**Kick-off: differential carrier for the light off-road rear axle**

Our axle customer needs an open differential carrier for the solid rear axle of a light off-road vehicle. It takes the drive from the ring gear, shares the torque equally between two axle shafts and lets the wheels turn at different speeds. We deliver it assembled, with both bearing cones fitted. Ring gear, bolts, bearing cups, shims and axle shafts come from others. Plan for 50,000 a year.

Fixed by the axle:
- Tapered bearing cones LM501349 (bore 41.275 mm, width 19.812 mm), with 142 mm between their back faces and the rollers' small ends outboard.
- Ring gear of 225 mm with a 132 mm bore. Its mounting face lies 25 mm inboard of the nearer cone's back face. It slides on over the carrier from the far end.
- Eight 7/16 inch bolts on a 160 mm circle, heads behind the ring gear, tightened to 102 to 115 N m.
- Axle shafts with 29 splines, 24/48 pitch, 45 degrees, 31.75 mm major diameter. Their length is still open.

Targets:
- A lasting 1,500 N m at the ring gear, both driving straight and in long wheel spin.
- One wheel may stand still while the other turns.
- Play at the differential's gear teeth of 0.05 to 0.20 mm in every unit, so that the axle neither binds nor clunks.
- A sideways load of 8 kN on either wheel passes from one shaft's inner end to the other's. The two shafts may shift together by 2 mm either way.
- Nothing we deliver swings outside a 205 mm diameter.
- At most 10 kg as delivered.
- The axis runs level. The only lubrication is oil splashed about in the axle housing.
- An ordinary workshop can replace the gears and the bearing cones.

Processes and suppliers are open.

## Design

**What has to pass through a 132 mm hole**

The ring gear slides on over the carrier, so everything on that side of the flange has to stay inside a radius of 66 mm. The gears, their thrust faces and the wall that drives them all share that radius. The 1,500 N m comes in at the flange and leaves as 750 N m at each axle shaft.

I use straight bevel gears: two side gears on the axle axis and spider gears between them. Each spider works as a balance beam, so, friction aside, the side gears get equal torque at any speed difference. With 16 teeth on the side gears and 11 on the spiders, a spider turns 16/11 = 1.45 times for each turn of a side gear relative to the case. The side gear's pitch cone has a half angle of 55.5 degrees. The flanks bear about 39.5 mm from the common apex, at a radius of 39.5 x sin 55.5° = 32.6 mm.

Two spiders or four? With two, each takes 1,500 / (2 x 0.0326) = 23 kN, or 11.5 kN per mesh. Four would halve that, but they need a cross-shaped shaft whose arms reach into the walls on all four sides. Such a cross can enter a one-piece case only in separate pieces, and the other two spiders would sit where the openings have to be. I take two spiders on one straight shaft; whether the teeth can bear the higher load is taken up in the check below.

**One case or two halves**

A case split at the cross shaft, or closed by a cover at the flange, would make the gears easy to fit. Either way the two bearing seats end up on separate pieces, and the joint between them has to be machined and kept true. So the case is one piece with two facing windows.

The windows are 84 x 66 mm. A side gear 79 mm across enters with 2.5 mm to spare on each side, and the 56 mm spiders have 5 mm above and below. The window frames are turned to 128 mm, so the ring gear passes over them.

Ductile iron cast in sand suits this closed shape. One core forms the cavity, windows and oil ways, with 1.5 degrees of draft along the axle axis; the outside has 2 degrees. The case is turned from both ends and drilled. In the cross bore's clamping, a bar through that bore drives a spherical cutter, put in through a window, which cuts both spider seats; milling them through the windows would add two clampings. Around the cross shaft the wall is about 12.5 mm thick. The force there is 1,500 / (2 x 0.054) = 13.9 kN, and over 12.5 x 17.45 mm that gives 64 MPa, which is modest against this iron's yield of about 380 MPa.

The flange is 182 mm across, leaving 5.25 mm of iron outside the 11.5 mm bolt holes. Spot faces behind it seat the bolt heads. At 102 N m a bolt clamps with about 102 / (0.2 x 0.0111) = 46 kN. Eight of them at a friction of 0.15 hold 8 x 46 x 0.15 x 80 = 4,400 N m, so friction alone carries the drive.

The cones have to come off again in a workshop. Their inner rings are 57.5 mm across and the shoulders behind them 53 mm, so a puller would catch only 2.2 mm of edge. Behind each cone a 20 mm end mill therefore sinks two notches, 5 mm deep and opposite each other, in which a jaw 10 mm wide gets 4 mm of the ring. I estimate 8 kN to draw a cone off, or 8,000 / (2 x 10 x 4) = 100 MPa under the jaws. About 85% of each shoulder is left to carry the cone.

**Gears that push outward**

Bevel teeth push all four gears away from the apex. Each side gear is pressed outward with 23.04 kN x tan 25° x sin 55.5° = 8.9 kN and bears on the case through a flat washer. Each spider pushes with 6.1 kN on a spherical seat through a dished washer. The seat is centred on the apex, so a spider that shifts on its seat still points at the apex.

The gears are case-hardening steel 16MnCr5. At 100,000 of each a year I have the teeth forged and coined to finished form, and turn the bores and backs true to them. Forging needs teeth that draw along the axis and round roots; a module of nearly 5 suits it. The side gear's bore runs straight through for the spline broach. Its hub runs in a pocket of the case with 0.08 mm of play.

Play at the teeth has to stay within 0.05 to 0.20 mm. Holding every length tightly enough is one way. I prefer to grind the flat washers in eleven grades, from 0.75 to 1.25 mm in steps of 0.05. One step moves a side gear by 0.05 mm and changes the play by 2 x 0.05 x tan 25° x sin 55.5° = 0.04 mm. Each set is gauged and brought to between 0.12 and 0.18 mm.

**The cross shaft and its pin**

The shaft is 17.45 mm thick, in 17.5 mm bores. At the spider seat it carries 1,500 / (2 x 0.0485) = 15.5 kN over 235 mm², which is 66 MPa in shear. Even if the whole wall force acted outside the pin hole, the 130 mm² left there would see 13.6 kN, or 105 MPa. The shaft is turned from 16MnCr5 bar, carburised, ground and phosphated against scuffing.

A bought 6 x 40 mm spring pin stops it from sliding and turning. The hole through the shaft is 6.4 mm, so the shaft takes up its 0.05 mm of play in the case without loading the pin. The pin seats on a step, and a 5 mm hole runs on from there, opening to 11.5 mm through the flange, so that a punch can drive it out.

**Sideways load past the cross shaft**

The cross shaft stands between the two axle shafts. If their ends bore on it directly, a turning flat face would rub on a line. I put a hardened block between them, 27 mm across and 36 mm long, with a slot for the cross shaft. Its flat ends are 25 mm across, so 8 kN gives 16 MPa on them. The two strips beside the slot total 129 mm², which gives 62 MPa. The slot is 23 mm long, so the block floats (23 - 17.45) / 2 = 2.8 mm each way. At either end of travel it still reaches 1.7 mm into the side gear it moves away from. This settles the axle shafts' length: their inner ends stand 18 mm from the apex.

**Getting oil in**

Splash enters through the windows. Flats 0.5 mm deep on the cross shaft lead it through the spider bores, and slots in the dished washers spread it over the seats. The flats face along the axle axis, away from the loaded sides. Cored ways lead oil from the axle passage along the side gear hubs to the flat washers, whose holes pass it on to the gears' backs.

**Order of assembly**

The cones are pressed on first, 0.05 mm tight. Each side gear goes in through a window with its washer. The spiders are meshed at opposite windows and rolled a quarter turn, with their washers, until they line up with the cross bore. The block goes in through a side gear's bore (27 mm through 30.1 mm), then the cross shaft. The play is gauged and washers are changed where needed. The pin goes in last.

**Check against the brief**

- Splines: to be tested on a shaft. Their straight-sided spaces are about 0.28 mm wider than the shaft's nominal teeth, so the fit is loose. Before release the broach needs the involute spaces of ANSI B92.1 at their standard width, which the model doesn't have yet.
- Bearings, ring gear and bolts: met in their nominal sizes, with 69.5 + 72.5 = 142 mm between the cones' back faces, 72.5 - 47.5 = 25 mm to the ring gear's face and eight holes on 160 mm. The pilot and the ring gear's bore are both 132 mm, so their fit still needs tolerances. The bearing seats are turned in two clampings, so their alignment depends on how well the second one is located.
- 1,500 N m driving straight: shear is met, at 105 MPa against about 350 MPa for the shaft's core, and clamping at 4,400 N m. Bending of the cross shaft, up to 13.9 kN x 21.4 mm / 522 mm³ = 570 MPa under the spider, comes within a tenth of the core's yield of about 600 MPa. How the spider spreads that load, and the strength of the tooth roots, have to be worked out before release; both are then to be tested.
- 1,500 N m in long wheel spin: missed. I estimate about 2,500 MPa on the flanks, far above what rolling teeth endure without pitting. Gears that fit inside this ring gear are too small for it: four spiders would still leave 2,500 / √2 = 1,770 MPa, against roughly 1,500 that case-hardened flanks endure. Before release it takes either gears more than (2,500 / 1,500)^(2/3) = 1.4 times as large, in a ring gear with a wider bore and past the 205 mm swing, or a lasting torque in wheel spin below 1,500 x (1,500 / 2,500)² = 540 N m: which can your axle accept?
- One wheel standing: met; the gears turn without end.
- Play of 0.05 to 0.20 mm: met for sets gauged at 0.12 to 0.18 mm. The grades correct about 0.19 mm either way, against an estimated usual scatter of 0.09. In the worst stack, estimated at 0.27, a set can end at 0.15 + 0.27 - 0.19 = 0.23 mm, past the limit, and must be matched again. It all depends on coined teeth; plain drop forgings would not hold it.
- Sideways load and shift: met, at 62 MPa against the block's core yield of about 600 MPa, and 2.8 mm each way against 2 mm.
- Swing of 205 mm: met, at 182 mm.
- 10 kg: estimated at 8.5 kg, to be weighed. The flange's back is solid, so there is iron to take out.
- Splash oil: to be tested.
- Workshop repair: met for the gears, and for the cones through the puller notches behind them.
- 50,000 a year: not costed.

The model doesn't have larger gears yet: it still has them at their present size.

design.py (build123d, millimetres) builds the pieces and their assembly, and ends with product, the parts list, where each made piece names the folder of its shop programs. Its other words: bodies: what moves as one, the first standing still; joins: how the copies of a body hold; joints: a tree, each at 0 in the pose drawn; holds_by: the pair that keeps a setting, or hand, or load; stops: copies that meet at the end of a range; couples: gears, screws, belts and cables; order: each copy with the way it comes from, and how far; show: about six seconds of the product at work; stands: false if it is held, hung or bolted down; part_of: the larger machine; yearly: how many are made in a year; spec: the ratings, loads, sizes and flows of such a product; turn: leaves its place by turning.

FILE: design.py
"""Open differential carrier for a solid rear axle. Case, gears and washers have their origin at the gears' common apex."""
from math import acos, asin, atan, cos, degrees, radians, sin, sqrt, tan

from build123d import *


# Bearing cone LM501349, measured from its back face
CONE_BORE, CONE_WIDTH, CONE_ROUND, BIG_RIB, SMALL_RIB = 41.275, 19.812, 3.5, 1.4, 1
ROLLERS, ROLLER_L, ROLLER_D, ROLLER_SMALL_D, ROLLER_TILT = 21, 13, 7, 6.3, 13.5
ROLLER_R, ROLLER_Z, ROLLER_PLAY, ROLLER_ROUND = 30.8, 4.1, 0.02, 0.4
CAGE_T, CAGE_OUT, CAGE_RIM, CAGE_BORE, CAGE_POCKET, POCKET_PLAY = 1.1, 2.6, 2.4, 52, 6.5, 0.1

# Case, outside
TOP_SHOULDER, LOW_SHOULDER, HUB_L, NECK_D = 69.5, -72.5, 19, 53
SEAT_D, SEAT_FILLET, CHAMFER = CONE_BORE + 0.05, 1, 1  # press fit in the bearing cone
FLANGE_D, FLANGE_FACE, FLANGE_BACK, FLANGE_ROUND = 182, -47.5, -58, 2
LOW_NECK = -68  # where the flange's conical back meets the neck
PULLER_D, PULLER_X, PULLER_DEPTH = 20, 33, 5  # two notches behind each bearing cone
PILOT_D, PILOT_TOP, PILOT_RELIEF_W, PILOT_RELIEF = 132, -36, 4, 0.3  # spigot for the 8.875 inch ring gear
BOLTS, BOLT_CIRCLE, BOLT_HOLE, SPOT_D, SPOT_Z = 8, 160, 11.5, 28, -57  # 7/16 inch ring gear bolts
BELL_R, BELL_FOOT_D = 61, 124
FRAME_D, FRAME_W, FRAME_FOOT, FRAME_ROUND = 128, 102, -38, 22
DRAFT, BLEND, CHEEK_ROUND = 2, 3, 12
# The dome's rows: height, radius, radius at the ribs' edges, radius on the ribs' crests
DOME = [*[(z, 69, 70, 70) for z in range(-40, 10, 10)], (10, 68.5, 70, 70), (20, 66.5, 70, 70), (30, 62.5, 68.5, 68), (38, 58.5, 64, 64.5),
        (46, 52.5, 56.5, 55.5), (53, 44.5, 49.5, 47), (59, 36, 40.5, 38.5), (64, 29, 32.5, 31.5), (70, 26.5, 26.5, 26.5), (77, 26.5, 26.5, 26.5)]

# Case, inside
WINDOW_W, WINDOW_H, WINDOW_ROUND = 84, 66, 20
FLARE = FRAME_D * tan(radians(DRAFT))  # the windows widen toward the mould's parting
CORE_DRAFT = 1.5  # the core's box parts at z = 0 and opens along the axle axis
CAVITY_R, CORNER_R, CORNER_Z = 50.5, 42, 35.5
THRUST_Z, PAD_D, RECESS_D, RECESS_DEPTH, OIL_WAY_W, OIL_WAY_DEPTH = 33, 72, 67.4, 0.5, 6, 2
SPHERE_R, CROSS_BORE = 48.5, 17.5  # spider seats
POCKET_D, POCKET_Z, AXLE_BORE = 43, 51, 33.5
PIN_D, PIN_L, PIN_WALL, PIN_SLIT = 6, 40, 1.2, 0.8  # ISO 8752 spring pin as fitted (6.5 when free)
PIN_X, PIN_BOSS_D, PIN_SPOT_D, SCALLOP_D, SCALLOP_Z, PUNCH_HOLE, PUNCH_STEP_Z = 55, 12, 13, 18, 38, 5, -40
DRILL_POINT = tan(radians(20)) / 2  # length of a 140 degree point, per diameter

# Cross shaft and thrust block
SHAFT_D, SHAFT_L, FLAT_FROM, FLAT_DEPTH, FLAT_ROUND = CROSS_BORE - 0.05, 124, 16.5, 0.5, 1
FLAT_TO, SHAFT_PIN_HOLE = SPHERE_R, PIN_D + 0.4  # the oil flats run right through spiders and washers
BLOCK_D, SLOT_W, SLOT_L = 27, 17.8, 23
BLOCK_L = 36

# Straight bevel gears; cone angles in degrees from each gear's own axis
SIDE_TEETH, SPIDER_TEETH, PRESSURE_ANGLE, BACKLASH, ROOT_CLEARANCE = 16, 11, 25, 0.06, 1.2
SIDE_TIP, SPIDER_TIP, SPIDER_SHARE, GEAR_DRAFT = 59.5, 40, 0.54, 5
FACE_MIDDLE, FACE_WIDTH, CROWN, TIP_RELIEF = 39.5, 14, 0.01, 0.02  # the flanks bear in their middle; 0.15 of backlash with the gears seated
SIDE_WASHER_T, SPIDER_WASHER_T, END_PLAY, RUNNING_PLAY, SPIDER_PLAY = 1, 0.8, 0.05, 0.08, 0.1
WASHER_GRADES = [round(SIDE_WASHER_T + 0.05 * k, 2) for k in range(-5, 6)]  # side washers: a grade thicker takes 0.04 off the backlash
SIDE_D, SIDE_TOE, SIDE_HEEL, SIDE_BACK_D = 79, 17.3, 24.3, 71
SIDE_BACK = THRUST_Z - SIDE_WASHER_T - END_PLAY
SIDE_HUB_D, SIDE_HUB_END, RELIEF_W, RELIEF_DEPTH = POCKET_D - RUNNING_PLAY, 50, 3.5, 0.6
COLLAR_D, COLLAR_Z, COLLAR_FILLET, NOTCH_D, NOTCH_DEPTH = 37, 13.5, 1, 3, 1.3
SPLINES, SPLINE_MAJOR, SPLINE_MINOR, SPLINE_ROOT, SPLINE_MOUTH = 29, 32.2, 30.1, 0.5, 2.5  # ANSI B92.1, 24/48 pitch, 45 degrees; straight flanks
SPIDER_D, SPIDER_TOE, SPIDER_TOE_ROUND, BORE_CHAMFER = 56, 26, 10, 0.5
SPIDER_BORE, SPIDER_BACK = SHAFT_D + SPIDER_PLAY, SPHERE_R - SPIDER_WASHER_T - END_PLAY
SIDE_WASHER_D, SIDE_WASHER_BORE, OIL_HOLES, OIL_HOLE_D, OIL_CIRCLE = RECESS_D - 0.4, 45, 6, 4, 56
SPIDER_WASHER_D, SPIDER_WASHER_BORE, OIL_SLOTS, OIL_SLOT_W, OIL_SLOT_R = 39, 18, 3, 2.5, 15

HEIGHT = CONE_WIDTH - LOW_SHOULDER
GEAR_TURN, TOP_CAGE_TURN, LOW_CAGE_TURN = 1.5, -88, -83
RATIO = SIDE_TEETH / SPIDER_TEETH
FLOAT = SLOT_L - SHAFT_D
UP, DOWN = (Align.CENTER, Align.CENTER, Align.MIN), (Align.CENTER, Align.CENTER, Align.MAX)


def polar(r, angle):
    return r * cos(radians(angle)), r * sin(radians(angle))


def corners(sketch, *points):
    """The sketch's corners nearest to the points."""
    return [sketch.vertices().sort_by_distance((*point, 0))[0] for point in points]


def dome_section(z, r, edge, crest):
    radii = 2 * [crest, edge, r, r, r, r, r, edge]
    points = [(*polar(radius, 90 + 360 * k / len(radii)), z) for k, radius in enumerate(radii)]
    return Face(Wire([Edge.make_spline(points, periodic=True, parameters=list(range(len(radii) + 1)))]))


def case_outside(stock=0):
    """The solid case, with stock on every turned face."""
    neck, rim, seat, pilot = NECK_D / 2, FLANGE_D / 2, SEAT_D / 2 + stock, PILOT_D / 2 + stock
    top, low, face = TOP_SHOULDER + stock, LOW_SHOULDER - stock, FLANGE_FACE + stock
    foot = (BELL_FOOT_D / 2, PILOT_TOP + (PILOT_D - BELL_FOOT_D) / 2)
    with BuildPart() as body:
        # Ribbed dome, with the flat cheeks of the window frames
        loft([dome_section(*row) for row in DOME])
        with BuildSketch(Plane.XZ):
            with Locations((0, FRAME_FOOT)):
                RectangleRounded(FRAME_W, FLANGE_D, FRAME_ROUND, align=(Align.CENTER, Align.MIN))
        extrude(amount=rim, both=True, taper=DRAFT, mode=Mode.INTERSECT)
        fillet(body.edges().filter_by(GeomType.BSPLINE).filter_by(lambda e: abs(e.center().X) > neck and e.center().Z > 0), CHEEK_ROUND)
        # Bell round the spider seats
        waist = polar(BELL_R, DRAFT)
        skirt = (2 * foot[0] - waist[0], 2 * foot[1] - waist[1])
        with BuildSketch(Plane.XZ):
            with BuildLine():
                RadiusArc(waist, (0, BELL_R), -BELL_R)
                Polyline((0, BELL_R), (0, skirt[1]), skirt, waist)
            make_face()
        revolve(axis=Axis.Z)
        fillet(body.edges(Select.NEW), BLEND)
        # Turned face of the frames and top shoulder
        with Locations((0, 0, FLANGE_FACE)):
            Cylinder(FRAME_D / 2 + stock, top - FLANGE_FACE, align=UP, mode=Mode.INTERSECT)
        # Pilot, flange and both hubs
        with BuildSketch(Plane.XZ) as turned:
            Polygon((0, top + HUB_L), (0, low - HUB_L), (seat, low - HUB_L), (seat, low), (neck, low), (neck, LOW_NECK),
                    (rim, FLANGE_BACK), (rim, face), (pilot + SEAT_FILLET + PILOT_RELIEF_W, face), (pilot + SEAT_FILLET, face - PILOT_RELIEF), (pilot, face - PILOT_RELIEF),
                    (pilot, PILOT_TOP - stock), (BELL_R, foot[1] + foot[0] - BELL_R), (seat + 2 * SEAT_FILLET, top), (seat, top), (seat, top + HUB_L), align=None)
            chamfer(corners(turned, (seat, top + HUB_L), (seat, low - HUB_L), (rim, face)), CHAMFER)
            fillet(corners(turned, (seat, top), (seat, low), (pilot, face)), SEAT_FILLET)
            fillet(corners(turned, (rim, FLANGE_BACK)), FLANGE_ROUND)
            fillet(corners(turned, (neck, LOW_NECK)), BLEND)
        revolve(axis=Axis.Z)
        # Boss for the roll pin
        with Locations((PIN_X, 0, 0)):
            Cylinder(PIN_BOSS_D / 2, PIN_L / 2 + stock, align=UP)
    return body.part


def drafted_outline(width, height):
    """Corners of an outline whose sides lean in from the core's parting."""
    half = [(width / 2 - abs(z) * tan(radians(CORE_DRAFT)), z) for z in (-height / 2, 0, height / 2)]
    return half + [(-x, -z) for x, z in half]


def case_cavity(stock=0):
    """The room for the gears, with both windows and the axle passage; stock is left on every machined face."""
    bore, pocket, floor, thrust = AXLE_BORE / 2 - stock, POCKET_D / 2 - stock, POCKET_Z - stock, THRUST_Z - stock
    reach, lean = FLANGE_D / 2, tan(radians(CORE_DRAFT))
    taper = lean if stock else 0
    with BuildPart() as room:
        # Barrel round the gears, between two flat walls
        with BuildSketch(Plane.XZ) as barrel:
            with BuildLine():
                ThreePointArc((CORNER_R, CORNER_Z), (CAVITY_R, 0), (CORNER_R, -CORNER_Z))
                Polyline((CORNER_R, -CORNER_Z), (0, -CORNER_Z), (0, CORNER_Z), (CORNER_R, CORNER_Z))
            make_face()
            fillet(barrel.vertices().group_by(Axis.X)[-1], BLEND)
        revolve(axis=Axis.Z)
        with BuildSketch(Plane.XZ):
            Polygon(*drafted_outline(WINDOW_W + FLARE, FLANGE_D), align=None)
        extrude(amount=reach, both=True, taper=DRAFT, mode=Mode.INTERSECT)
        # Windows
        with BuildSketch(Plane.XZ) as window:
            Polygon(*drafted_outline(WINDOW_W + FLARE, WINDOW_H + FLARE), align=None)
            fillet(window.vertices().group_by(Axis.Y)[0] + window.vertices().group_by(Axis.Y)[-1], WINDOW_ROUND + FLARE / 2)
        extrude(amount=reach, both=True, taper=DRAFT)
        # Spherical seats, and thrust pads with a recess that centres the washer
        Sphere(SPHERE_R - stock, -45, 45)
        with Locations(Plane.XY, -Plane.XY), Locations((0, 0, thrust - RECESS_DEPTH)):
            Cone(PAD_D / 2 - stock, PAD_D / 2 + 2 * BLEND, 2 * BLEND + stock, align=UP, mode=Mode.SUBTRACT)
        if not stock:
            Cylinder(RECESS_D / 2, 2 * THRUST_Z)
        # Pockets for the side gears' hubs and the axle passage
        with BuildSketch(Plane.XZ):
            Polygon((0, 0), (pocket + CHAMFER + taper * thrust, 0), (pocket + CHAMFER, thrust), (pocket, thrust + CHAMFER), (pocket - taper * (floor - thrust), floor - stock),
                    (bore, floor), (bore - taper * (reach + HUB_L - floor), reach + HUB_L), (0, reach + HUB_L), align=None)
            mirror(about=Plane.XZ)
        revolve(axis=Axis.Z)
        # Cored oil ways, from the axle passage along each pocket and out behind the washer
        for across, height in ((POCKET_D, POCKET_Z), (PAD_D + 2 * OIL_WAY_DEPTH, THRUST_Z)):
            with BuildSketch():
                SlotOverall(across + 2 * (OIL_WAY_DEPTH + height * lean), OIL_WAY_W + 2 * height * lean)
            extrude(amount=height + OIL_WAY_DEPTH, both=True, taper=CORE_DRAFT)
    return room.part


def make_case():
    with BuildPart() as case:
        add(case_outside())
        add(case_cavity(), mode=Mode.SUBTRACT)
        # Lead-ins for the axle shafts
        chamfer(case.edges().filter_by(GeomType.CIRCLE).filter_by(lambda e: e.radius < AXLE_BORE / 2 + 0.1 and abs(e.center().Z) > TOP_SHOULDER), BORE_CHAMFER)
        with PolarLocations(BOLT_CIRCLE / 2, BOLTS, 180 / BOLTS):
            with Locations((0, 0, FLANGE_FACE)):
                CounterSinkHole(BOLT_HOLE / 2, BOLT_HOLE / 2 + BORE_CHAMFER, counter_sink_angle=90)
            with Locations((0, 0, SPOT_Z)):
                Cylinder(SPOT_D / 2, HUB_L, align=DOWN, mode=Mode.SUBTRACT)
        Cylinder(CROSS_BORE / 2, FLANGE_D, rotation=(0, 90, 0), mode=Mode.SUBTRACT)
        # Notches in both shoulders for the jaws of a bearing puller
        with PolarLocations(PULLER_X, 2), Locations((0, 0, TOP_SHOULDER), (0, 0, LOW_SHOULDER)):
            Cylinder(PULLER_D / 2, 2 * PULLER_DEPTH, mode=Mode.SUBTRACT)
        # Scallop for the drill's holder, spot face and hole for the roll pin, which seats flush
        with Locations((PIN_X, 0, SCALLOP_Z)):
            Cylinder(SCALLOP_D / 2, PIN_L, align=UP, mode=Mode.SUBTRACT)
        with Locations((PIN_X, 0, PIN_L / 2)):
            Cylinder(PIN_SPOT_D / 2, PIN_L, align=UP, mode=Mode.SUBTRACT)
            CounterSinkHole(PIN_D / 2, PIN_D / 2 + BORE_CHAMFER, PIN_L, counter_sink_angle=90)
        # Stepped hole through which a punch drives the pin out again
        with Locations((PIN_X, 0, PUNCH_STEP_Z)):
            Cylinder(BOLT_HOLE / 2, PIN_L, align=DOWN, mode=Mode.SUBTRACT)
            Cone(BOLT_HOLE / 2, 0, DRILL_POINT * BOLT_HOLE, align=UP, mode=Mode.SUBTRACT)
            Hole(PUNCH_HOLE / 2)
    return case.part


def tooth_gaps(teeth, mate_teeth, tip, mate_tip, share, toe, heel):
    """All gaps of a straight bevel gear with crowned spherical involute flanks; share is the tooth's part of the pitch."""
    pitch = atan(teeth / mate_teeth)
    base = asin(sin(pitch) * cos(radians(PRESSURE_ANGLE)))

    def involute(cone):
        return degrees(acos(cos(cone) / cos(base)) / sin(base) - acos(tan(base) / tan(cone)))

    def flank(z, cone):
        r, along, up = z * tan(cone), 2 * (z / cos(cone) - FACE_MIDDLE) / FACE_WIDTH, max(cone - pitch, 0) / (radians(tip) - pitch)
        return polar(r, half_gap + involute(cone) - involute(pitch) + degrees((CROWN * along**2 + TIP_RELIEF * up**3) / r))

    half_gap = 180 / teeth * (1 - share) + degrees(BACKLASH / 4 / (SPIDER_BACK * sin(pitch)))
    root, high = radians(90 - mate_tip - ROOT_CLEARANCE), radians(tip + ROOT_CLEARANCE)
    low = max(radians(90 - mate_tip), base + radians(ROOT_CLEARANCE / 4))  # the flank keeps its draft down to the root's round
    cones = [low + (high - low) * k / 7 for k in range(8)]
    with BuildPart() as gap:
        for z in (toe, (toe + heel) / 2, heel):
            left = [flank(z, cone) for cone in cones]
            right = [(x, -y) for x, y in left]
            with BuildSketch(Plane.XY.offset(z)):
                with BuildLine():
                    Spline(left)
                    Line(left[-1], right[-1])
                    Spline(right)
                    ThreePointArc(right[0], (z * tan(root), 0), left[0])
                make_face()
        loft()
    return [Rot(0, 0, 360 / teeth * k) * gap.part for k in range(teeth)]


def spline_outline():
    steps = [(SPLINE_MINOR, -SPLINE_MOUTH), (SPLINE_MAJOR, -SPLINE_ROOT), (SPLINE_MAJOR, SPLINE_ROOT), (SPLINE_MINOR, SPLINE_MOUTH)]
    return [polar(d / 2, 360 / SPLINES * k + degrees(w / d)) for k in range(SPLINES) for d, w in steps]


def side_blank(stock=0):
    """The side gear without its gaps and bore, with stock on back and hub."""
    slope, lean = tan(radians(SIDE_TIP)), tan(radians(GEAR_DRAFT))
    tip = SIDE_D / 2 - lean * (SIDE_HEEL - SIDE_D / 2 / slope)
    hub, back, end = SIDE_HUB_D / 2 + stock, SIDE_BACK + stock, SIDE_HUB_END + stock
    back_r = SIDE_BACK_D / 2 - stock * (SIDE_D - SIDE_BACK_D) / 2 / (SIDE_BACK - SIDE_HEEL)
    with BuildPart() as blank:
        with BuildSketch(Plane.XZ) as section:
            Polygon((0, COLLAR_Z), (COLLAR_D / 2 - (SIDE_TOE - COLLAR_Z) * lean, COLLAR_Z), (COLLAR_D / 2, SIDE_TOE), (SIDE_TOE * slope, SIDE_TOE),
                    (tip, tip / slope), (SIDE_D / 2, SIDE_HEEL), (back_r, back), (hub + (end - back) * lean * bool(stock), back), (hub, end), (0, end), align=None)
            fillet(corners(section, (COLLAR_D / 2, SIDE_TOE)), COLLAR_FILLET)
            if stock:
                fillet(corners(section, (hub, back), (hub, end)), BLEND)
        revolve(axis=Axis.Z)
    return blank.part


def side_gaps():
    """The tooth gaps, and a notch in the collar in line with each."""
    with BuildPart() as notches:
        with PolarLocations(COLLAR_D / 2, SIDE_TEETH), Locations((0, 0, COLLAR_Z + NOTCH_DEPTH - NOTCH_D / sqrt(2))):
            Cylinder(NOTCH_D / 2, 2 * NOTCH_D, rotation=(0, 45, 0))
    return tooth_gaps(SIDE_TEETH, SPIDER_TEETH, SIDE_TIP, SPIDER_TIP, 1 - SPIDER_SHARE, SIDE_TOE - 0.2, THRUST_Z) + notches.solids()


def make_side_gear():
    with BuildPart() as gear:
        add(side_blank())
        # Chamfer, grinding relief and the splines' lead-in
        chamfer(gear.edges().group_by(Axis.Z)[-1], CHAMFER)
        hub, neck = SIDE_HUB_D / 2, SIDE_HUB_D / 2 - RELIEF_DEPTH
        with BuildSketch(Plane.XZ) as relief:
            Polygon((neck, SIDE_BACK), (hub + CHAMFER, SIDE_BACK), (hub, SIDE_BACK + RELIEF_W), (neck, SIDE_BACK + 2 * RELIEF_DEPTH), align=None)
            fillet(corners(relief, (neck, SIDE_BACK)), RELIEF_DEPTH)
        revolve(axis=Axis.Z, mode=Mode.SUBTRACT)
        with Locations((0, 0, SIDE_HUB_END)):
            CounterSinkHole(SPLINE_MINOR / 2 - CHAMFER, AXLE_BORE / 2, counter_sink_angle=90)
        add(side_gaps(), mode=Mode.SUBTRACT)
        # Splines for the axle shaft
        with BuildSketch():
            Polygon(*spline_outline(), align=None)
        extrude(amount=SIDE_HUB_END, mode=Mode.SUBTRACT)
    return gear.part


def spider_blank(stock=0):
    """The spider gear without its gaps and bore, with stock on the spherical back."""
    back, slope, lean = SPIDER_BACK + stock, tan(radians(SPIDER_TIP)), tan(radians(GEAR_DRAFT))
    heel = (SPIDER_D / 2, sqrt(back**2 - SPIDER_D**2 / 4))
    tip = SPIDER_D / 2 - lean * (sqrt(SPIDER_BACK**2 - SPIDER_D**2 / 4) - SPIDER_D / 2 / slope)
    with BuildPart() as blank:
        with BuildSketch(Plane.XZ) as section:
            with BuildLine():
                Polyline((0, back), (0, SPIDER_TOE), (SPIDER_TOE * slope, SPIDER_TOE), (tip, tip / slope), heel)
                RadiusArc(heel, (0, back), -back)
            make_face()
            fillet(corners(section, (SPIDER_TOE * slope, SPIDER_TOE)), SPIDER_TOE_ROUND)
        revolve(axis=Axis.Z)
    return blank.part


def spider_gaps():
    return tooth_gaps(SPIDER_TEETH, SIDE_TEETH, SPIDER_TIP, SIDE_TIP, SPIDER_SHARE, SPIDER_TOE - 1, SPHERE_R)


def make_spider_gear():
    with BuildPart() as gear:
        add(spider_blank())
        with Locations((0, 0, SPIDER_BACK)):
            CounterSinkHole(SPIDER_BORE / 2, SPIDER_BORE / 2 + CHAMFER + BORE_CHAMFER, counter_sink_angle=90)
        add(spider_gaps(), mode=Mode.SUBTRACT)
    return gear.part


def make_side_washer(grade=SIDE_WASHER_T):
    with BuildPart() as washer:
        with BuildSketch(Plane.XY.offset(THRUST_Z)):
            Circle(SIDE_WASHER_D / 2)
            Circle(SIDE_WASHER_BORE / 2, mode=Mode.SUBTRACT)
            with PolarLocations(OIL_CIRCLE / 2, OIL_HOLES):
                Circle(OIL_HOLE_D / 2, mode=Mode.SUBTRACT)
        extrude(amount=-grade)
    return washer.part


def make_spider_washer():
    with BuildPart() as washer:
        Sphere(SPHERE_R)
        Sphere(SPIDER_BACK + END_PLAY, mode=Mode.SUBTRACT)
        with BuildSketch():
            Circle(SPIDER_WASHER_D / 2)
            Circle(SPIDER_WASHER_BORE / 2, mode=Mode.SUBTRACT)
            # Slots lead the oil from the shaft's flats onto both faces
            with PolarLocations(OIL_SLOT_R / 2, OIL_SLOTS):
                SlotCenterToCenter(OIL_SLOT_R, OIL_SLOT_W, mode=Mode.SUBTRACT)
        extrude(amount=SPHERE_R, mode=Mode.INTERSECT)
    return washer.part


def make_cross_shaft():
    with BuildPart() as shaft:
        Cylinder(SHAFT_D / 2, SHAFT_L, rotation=(0, 90, 0))
        chamfer(shaft.edges().filter_by(GeomType.CIRCLE), CHAMFER)
        with BuildSketch(Plane.XZ):
            with GridLocations(FLAT_FROM + FLAT_TO, 2 * (SHAFT_D - FLAT_DEPTH), 2, 2):
                RectangleRounded(FLAT_TO - FLAT_FROM, SHAFT_D, FLAT_ROUND)
        extrude(amount=SHAFT_D, both=True, mode=Mode.SUBTRACT)
        with Locations((PIN_X, 0, 0)):
            Hole(SHAFT_PIN_HOLE / 2)
    return shaft.part

def make_thrust_block():
    with BuildPart() as block:
        Cylinder(BLOCK_D / 2, BLOCK_L)
        chamfer(block.edges().filter_by(GeomType.CIRCLE), CHAMFER)
        with BuildSketch(Plane.YZ):
            SlotOverall(SLOT_L, SLOT_W, rotation=90)
        extrude(amount=BLOCK_D, both=True, mode=Mode.SUBTRACT)
    return block.part


def make_roll_pin():
    with BuildPart() as pin:
        Cylinder(PIN_D / 2, PIN_L, align=UP)
        chamfer(pin.edges().filter_by(GeomType.CIRCLE), PIN_WALL / 2)
        Hole(PIN_D / 2 - PIN_WALL)
        Box(PIN_D, PIN_SLIT, PIN_L, align=(Align.MIN, Align.CENTER, Align.MIN), mode=Mode.SUBTRACT)
    return pin.part


ROLLER_PLACE = Pos(ROLLER_R, 0, ROLLER_Z) * Rot(0, -ROLLER_TILT, 0)


def by_roller(out, along):
    """Radius and height of a point given from the middle of a roller's big end."""
    point = (ROLLER_PLACE * Pos(out, 0, along)).position
    return point.X, point.Z

def make_bearing_ring():
    big, small, start, end = -ROLLER_D / 2 - ROLLER_PLAY, -ROLLER_SMALL_D / 2 - ROLLER_PLAY, -ROLLER_PLAY, ROLLER_L + ROLLER_PLAY
    race = [by_roller(big + BIG_RIB, start), by_roller(big, start), by_roller(small, end), by_roller(small + SMALL_RIB, end)]
    with BuildPart() as ring:
        with BuildSketch(Plane.XZ) as section:
            Polygon((CONE_BORE / 2, 0), (race[0][0], 0), *race, (race[-1][0], CONE_WIDTH), (CONE_BORE / 2, CONE_WIDTH), align=None)
            fillet(corners(section, (CONE_BORE / 2, 0)), CONE_ROUND)
        revolve(axis=Axis.Z)
    return ring.part


def make_bearing_roller():
    with BuildPart() as roller:
        Cone(ROLLER_D / 2, ROLLER_SMALL_D / 2, ROLLER_L, align=UP)
        fillet(roller.edges().filter_by(GeomType.CIRCLE), ROLLER_ROUND)
    return roller.part


def make_bearing_cage():
    taper = (ROLLER_D - ROLLER_SMALL_D) / 2
    lip, floor = by_roller(CAGE_OUT - taper, ROLLER_L + CAGE_RIM), by_roller(CAGE_OUT - taper - CAGE_T, ROLLER_L + CAGE_RIM - CAGE_T)
    with BuildPart() as cage:
        with BuildSketch(Plane.XZ) as section:
            Polygon(by_roller(CAGE_OUT - CAGE_T, -CAGE_RIM), by_roller(CAGE_OUT, -CAGE_RIM), lip, (CAGE_BORE / 2, lip[1]), (CAGE_BORE / 2, floor[1]), floor, align=None)
            fillet(corners(section, lip), CAGE_T)
        revolve(axis=Axis.Z)
        with BuildSketch(*[Plane(Rot(0, 0, 360 / ROLLERS * k) * ROLLER_PLACE * Plane.YZ.location) for k in range(ROLLERS)]) as pocket:
            wide, narrow, start, end = CAGE_POCKET / 2, CAGE_POCKET / 2 - taper / 2, -POCKET_PLAY, ROLLER_L + POCKET_PLAY
            Polygon((-wide, start), (wide, start), (narrow, end), (-narrow, end), align=None)
            fillet(pocket.vertices(), ROLLER_ROUND)
        extrude(amount=ROLLER_D / 2, mode=Mode.SUBTRACT)
    return cage.part


if __name__ == "__main__":
    side_gear, side_washer, spider_gear, spider_washer = make_side_gear(), make_side_washer(), make_spider_gear(), make_spider_washer()
    ring, roller, cage = make_bearing_ring(), make_bearing_roller(), make_bearing_cage()
    centre = Pos(0, 0, HEIGHT)
    sides = [centre * Rot(0, 0, GEAR_TURN), centre * Rot(0, 0, 180 / SIDE_TEETH - GEAR_TURN) * Rot(180, 0, 0)]
    spiders = [centre * Rot(0, 0, angle) * Rot(0, 90, 0) * Rot(0, 0, -GEAR_TURN * RATIO) for angle in (0, 180)]
    cones = [centre * Pos(0, 0, TOP_SHOULDER) * Rot(0, 0, TOP_CAGE_TURN), centre * Pos(0, 0, LOW_SHOULDER) * Rot(0, 0, LOW_CAGE_TURN) * Rot(180, 0, 0)]
    assembly = Compound(children=[
        centre * make_case(),  # Case-1
        *[place * side_gear for place in sides],  # Side gear
        *[place * side_washer for place in sides],  # Side washer
        *[place * spider_gear for place in spiders],  # Spider gear
        *[place * spider_washer for place in spiders],  # Spider washer
        centre * make_cross_shaft(),  # Cross shaft-1
        centre * Pos(0, 0, FLOAT / 2) * make_thrust_block(),  # Thrust block-1
        centre * Pos(PIN_X, 0, -PIN_L / 2) * make_roll_pin(),  # Roll pin-1
        *[place * ring for place in cones],  # Bearing ring
        *[place * cage for place in cones],  # Bearing cage
        *[place * Rot(0, 0, 360 / ROLLERS * k) * ROLLER_PLACE * roller for place in cones for k in range(ROLLERS)],  # Bearing roller
    ])

APEX, X, Z = [0, 0, HEIGHT], [1, 0, 0], [0, 0, 1]
GEAR_STEEL, BEARING = "case-hardening steel 16MnCr5", "tapered roller bearing cone LM501349"
CAGES = [[f"Bearing cage-{n + 1}", *[f"Bearing roller-{n * ROLLERS + k + 1}" for k in range(ROLLERS)]] for n in (0, 1)]
ROLL_IN = {"at": APEX, "axis": Z, "angle": -90}

product = {
    "name": "Open differential carrier",
    "yearly": 50000,
    "part_of": "rear axle",
    "stands": False,
    "pieces": {
        "Case": {"folder": "case", "material": "ductile iron", "finish": "cast iron"},  # grade 80-55-06
        "Side gear": {"folder": "side_gear", "material": GEAR_STEEL, "finish": "steel"},
        "Spider gear": {"folder": "spider_gear", "material": GEAR_STEEL, "finish": "steel"},
        "Side washer": {"folder": "side_washer", "material": "spring steel", "finish": "steel"},
        "Spider washer": {"folder": "spider_washer", "material": "steel C45", "finish": "steel"},
        "Cross shaft": {"folder": "cross_shaft", "material": GEAR_STEEL, "finish": "steel"},
        "Thrust block": {"folder": "thrust_block", "material": GEAR_STEEL, "finish": "steel"},
        "Roll pin": {"bought": f"slotted spring pin ISO 8752 {PIN_D} x {PIN_L}", "material": "spring steel", "finish": "blackened steel"},
        "Bearing ring": {"bought": BEARING, "material": "bearing steel 100Cr6", "finish": "steel"},
        "Bearing cage": {"bought": BEARING, "material": "steel DC01", "finish": "steel"},
        "Bearing roller": {"bought": BEARING, "material": "bearing steel 100Cr6", "finish": "polished steel"},
    },
    "bodies": {
        "cages": CAGES[0] + CAGES[1],
        # The four washers lie loose and may creep round with their gears
        "case": ["Case-1", "Bearing ring-1", "Bearing ring-2", "Cross shaft-1", "Roll pin-1", "Side washer-1", "Side washer-2", "Spider washer-1", "Spider washer-2"],
        "upper gear": ["Side gear-1"],
        "lower gear": ["Side gear-2"],
        "right spider": ["Spider gear-1"],
        "left spider": ["Spider gear-2"],
        "block": ["Thrust block-1"],
    },
    # The roll pin grips the case by its own spring and passes through the cross shaft with play
    "joins": [["Bearing ring-1", "Case-1", "press"], ["Bearing ring-2", "Case-1", "press"], ["Roll pin-1", "Case-1", "press"]],
    "joints": [
        {"name": "drive", "type": "hinge", "on": "cages", "moves": "case", "at": APEX, "axis": Z},
        {"name": "upper axle", "type": "hinge", "on": "case", "moves": "upper gear", "at": APEX, "axis": Z},
        {"name": "lower axle", "type": "hinge", "on": "case", "moves": "lower gear", "at": APEX, "axis": Z},
        {"name": "right spider", "type": "hinge", "on": "case", "moves": "right spider", "at": APEX, "axis": X},
        {"name": "left spider", "type": "hinge", "on": "case", "moves": "left spider", "at": APEX, "axis": X},
        # The axle shafts' ends move the block; it can also shift along the cross shaft and rock on it, as far as the side gears' bores allow
        {"name": "float", "type": "slide", "on": "case", "moves": "block", "at": APEX, "axis": Z, "range": [-FLOAT, 0], "holds_by": "load"},
    ],
    "stops": [{"joint": "float", "at": end, "between": ["Thrust block-1", "Cross shaft-1"]} for end in (-FLOAT, 0)],
    "couples": [  # the fourth mesh, left spider with lower gear, follows from these three
        {"follows": "right spider", "drive": "upper axle", "ratio": -RATIO, "between": ["Spider gear-1", "Side gear-1"]},
        {"follows": "left spider", "drive": "upper axle", "ratio": RATIO, "between": ["Spider gear-2", "Side gear-1"]},
        {"follows": "lower axle", "drive": "right spider", "ratio": 1 / RATIO, "between": ["Side gear-2", "Spider gear-1"]},
    ],
    "order": [
        {"put": ["Case-1"]},
        {"put": ["Bearing ring-1", *CAGES[0]], "from": Z, "travel": 30},
        {"put": ["Bearing ring-2", *CAGES[1]], "from": [0, 0, -1], "travel": 30},
        *[step for n, way in ((2, 1), (1, -1)) for step in (
            {"group": f"side {n}", "steps": [{"put": [f"Side gear-{n}"]}, {"put": [f"Side washer-{n}"], "from": [0, 0, -way], "travel": 25}]},
            {"put": [f"@side {n}"], "path": [[0, 0, 24 * way], [0, -120, 0]]})],
        # Both spiders and their washers are meshed at opposite windows and rolled in together, while the side gears turn with them; listed one by one
        *[{"put": [f"Spider gear-{n}"], "turn": ROLL_IN, "from": [0, way, 0], "travel": 60} for n, way in ((1, -1), (2, 1))],
        *[{"put": [f"Spider washer-{n}"], "turn": ROLL_IN, "from": [0, way, 0], "travel": 40} for n, way in ((1, -1), (2, 1))],
        {"put": ["Thrust block-1"], "from": Z, "travel": 115},
        {"put": ["Cross shaft-1"], "from": X, "travel": 130},
        # Before the shaft is pinned, each side gear's backlash is gauged and its washer changed for the grade that gives 0.12 to 0.18
        {"put": ["Roll pin-1"], "from": Z, "travel": 70},
    ],
    "show": [
        {"move": {"drive": 360}, "seconds": 2, "steady": True},
        {"move": {"drive": 720, "upper axle": 180}, "seconds": 2.5, "steady": True},
        {"move": {"upper axle": 360}, "seconds": 2, "steady": True},
    ],
    "spec": {
        "size": [FLANGE_D, FLANGE_D, HEIGHT + TOP_SHOULDER + CONE_WIDTH],
        "loads": [{"joint": "upper axle", "newton_metres": 750}],  # each axle's half of a lasting 1,500 N m at the ring gear
        "mates": [["Case-1", f"PCD {BOLT_CIRCLE}"]],
    },
}
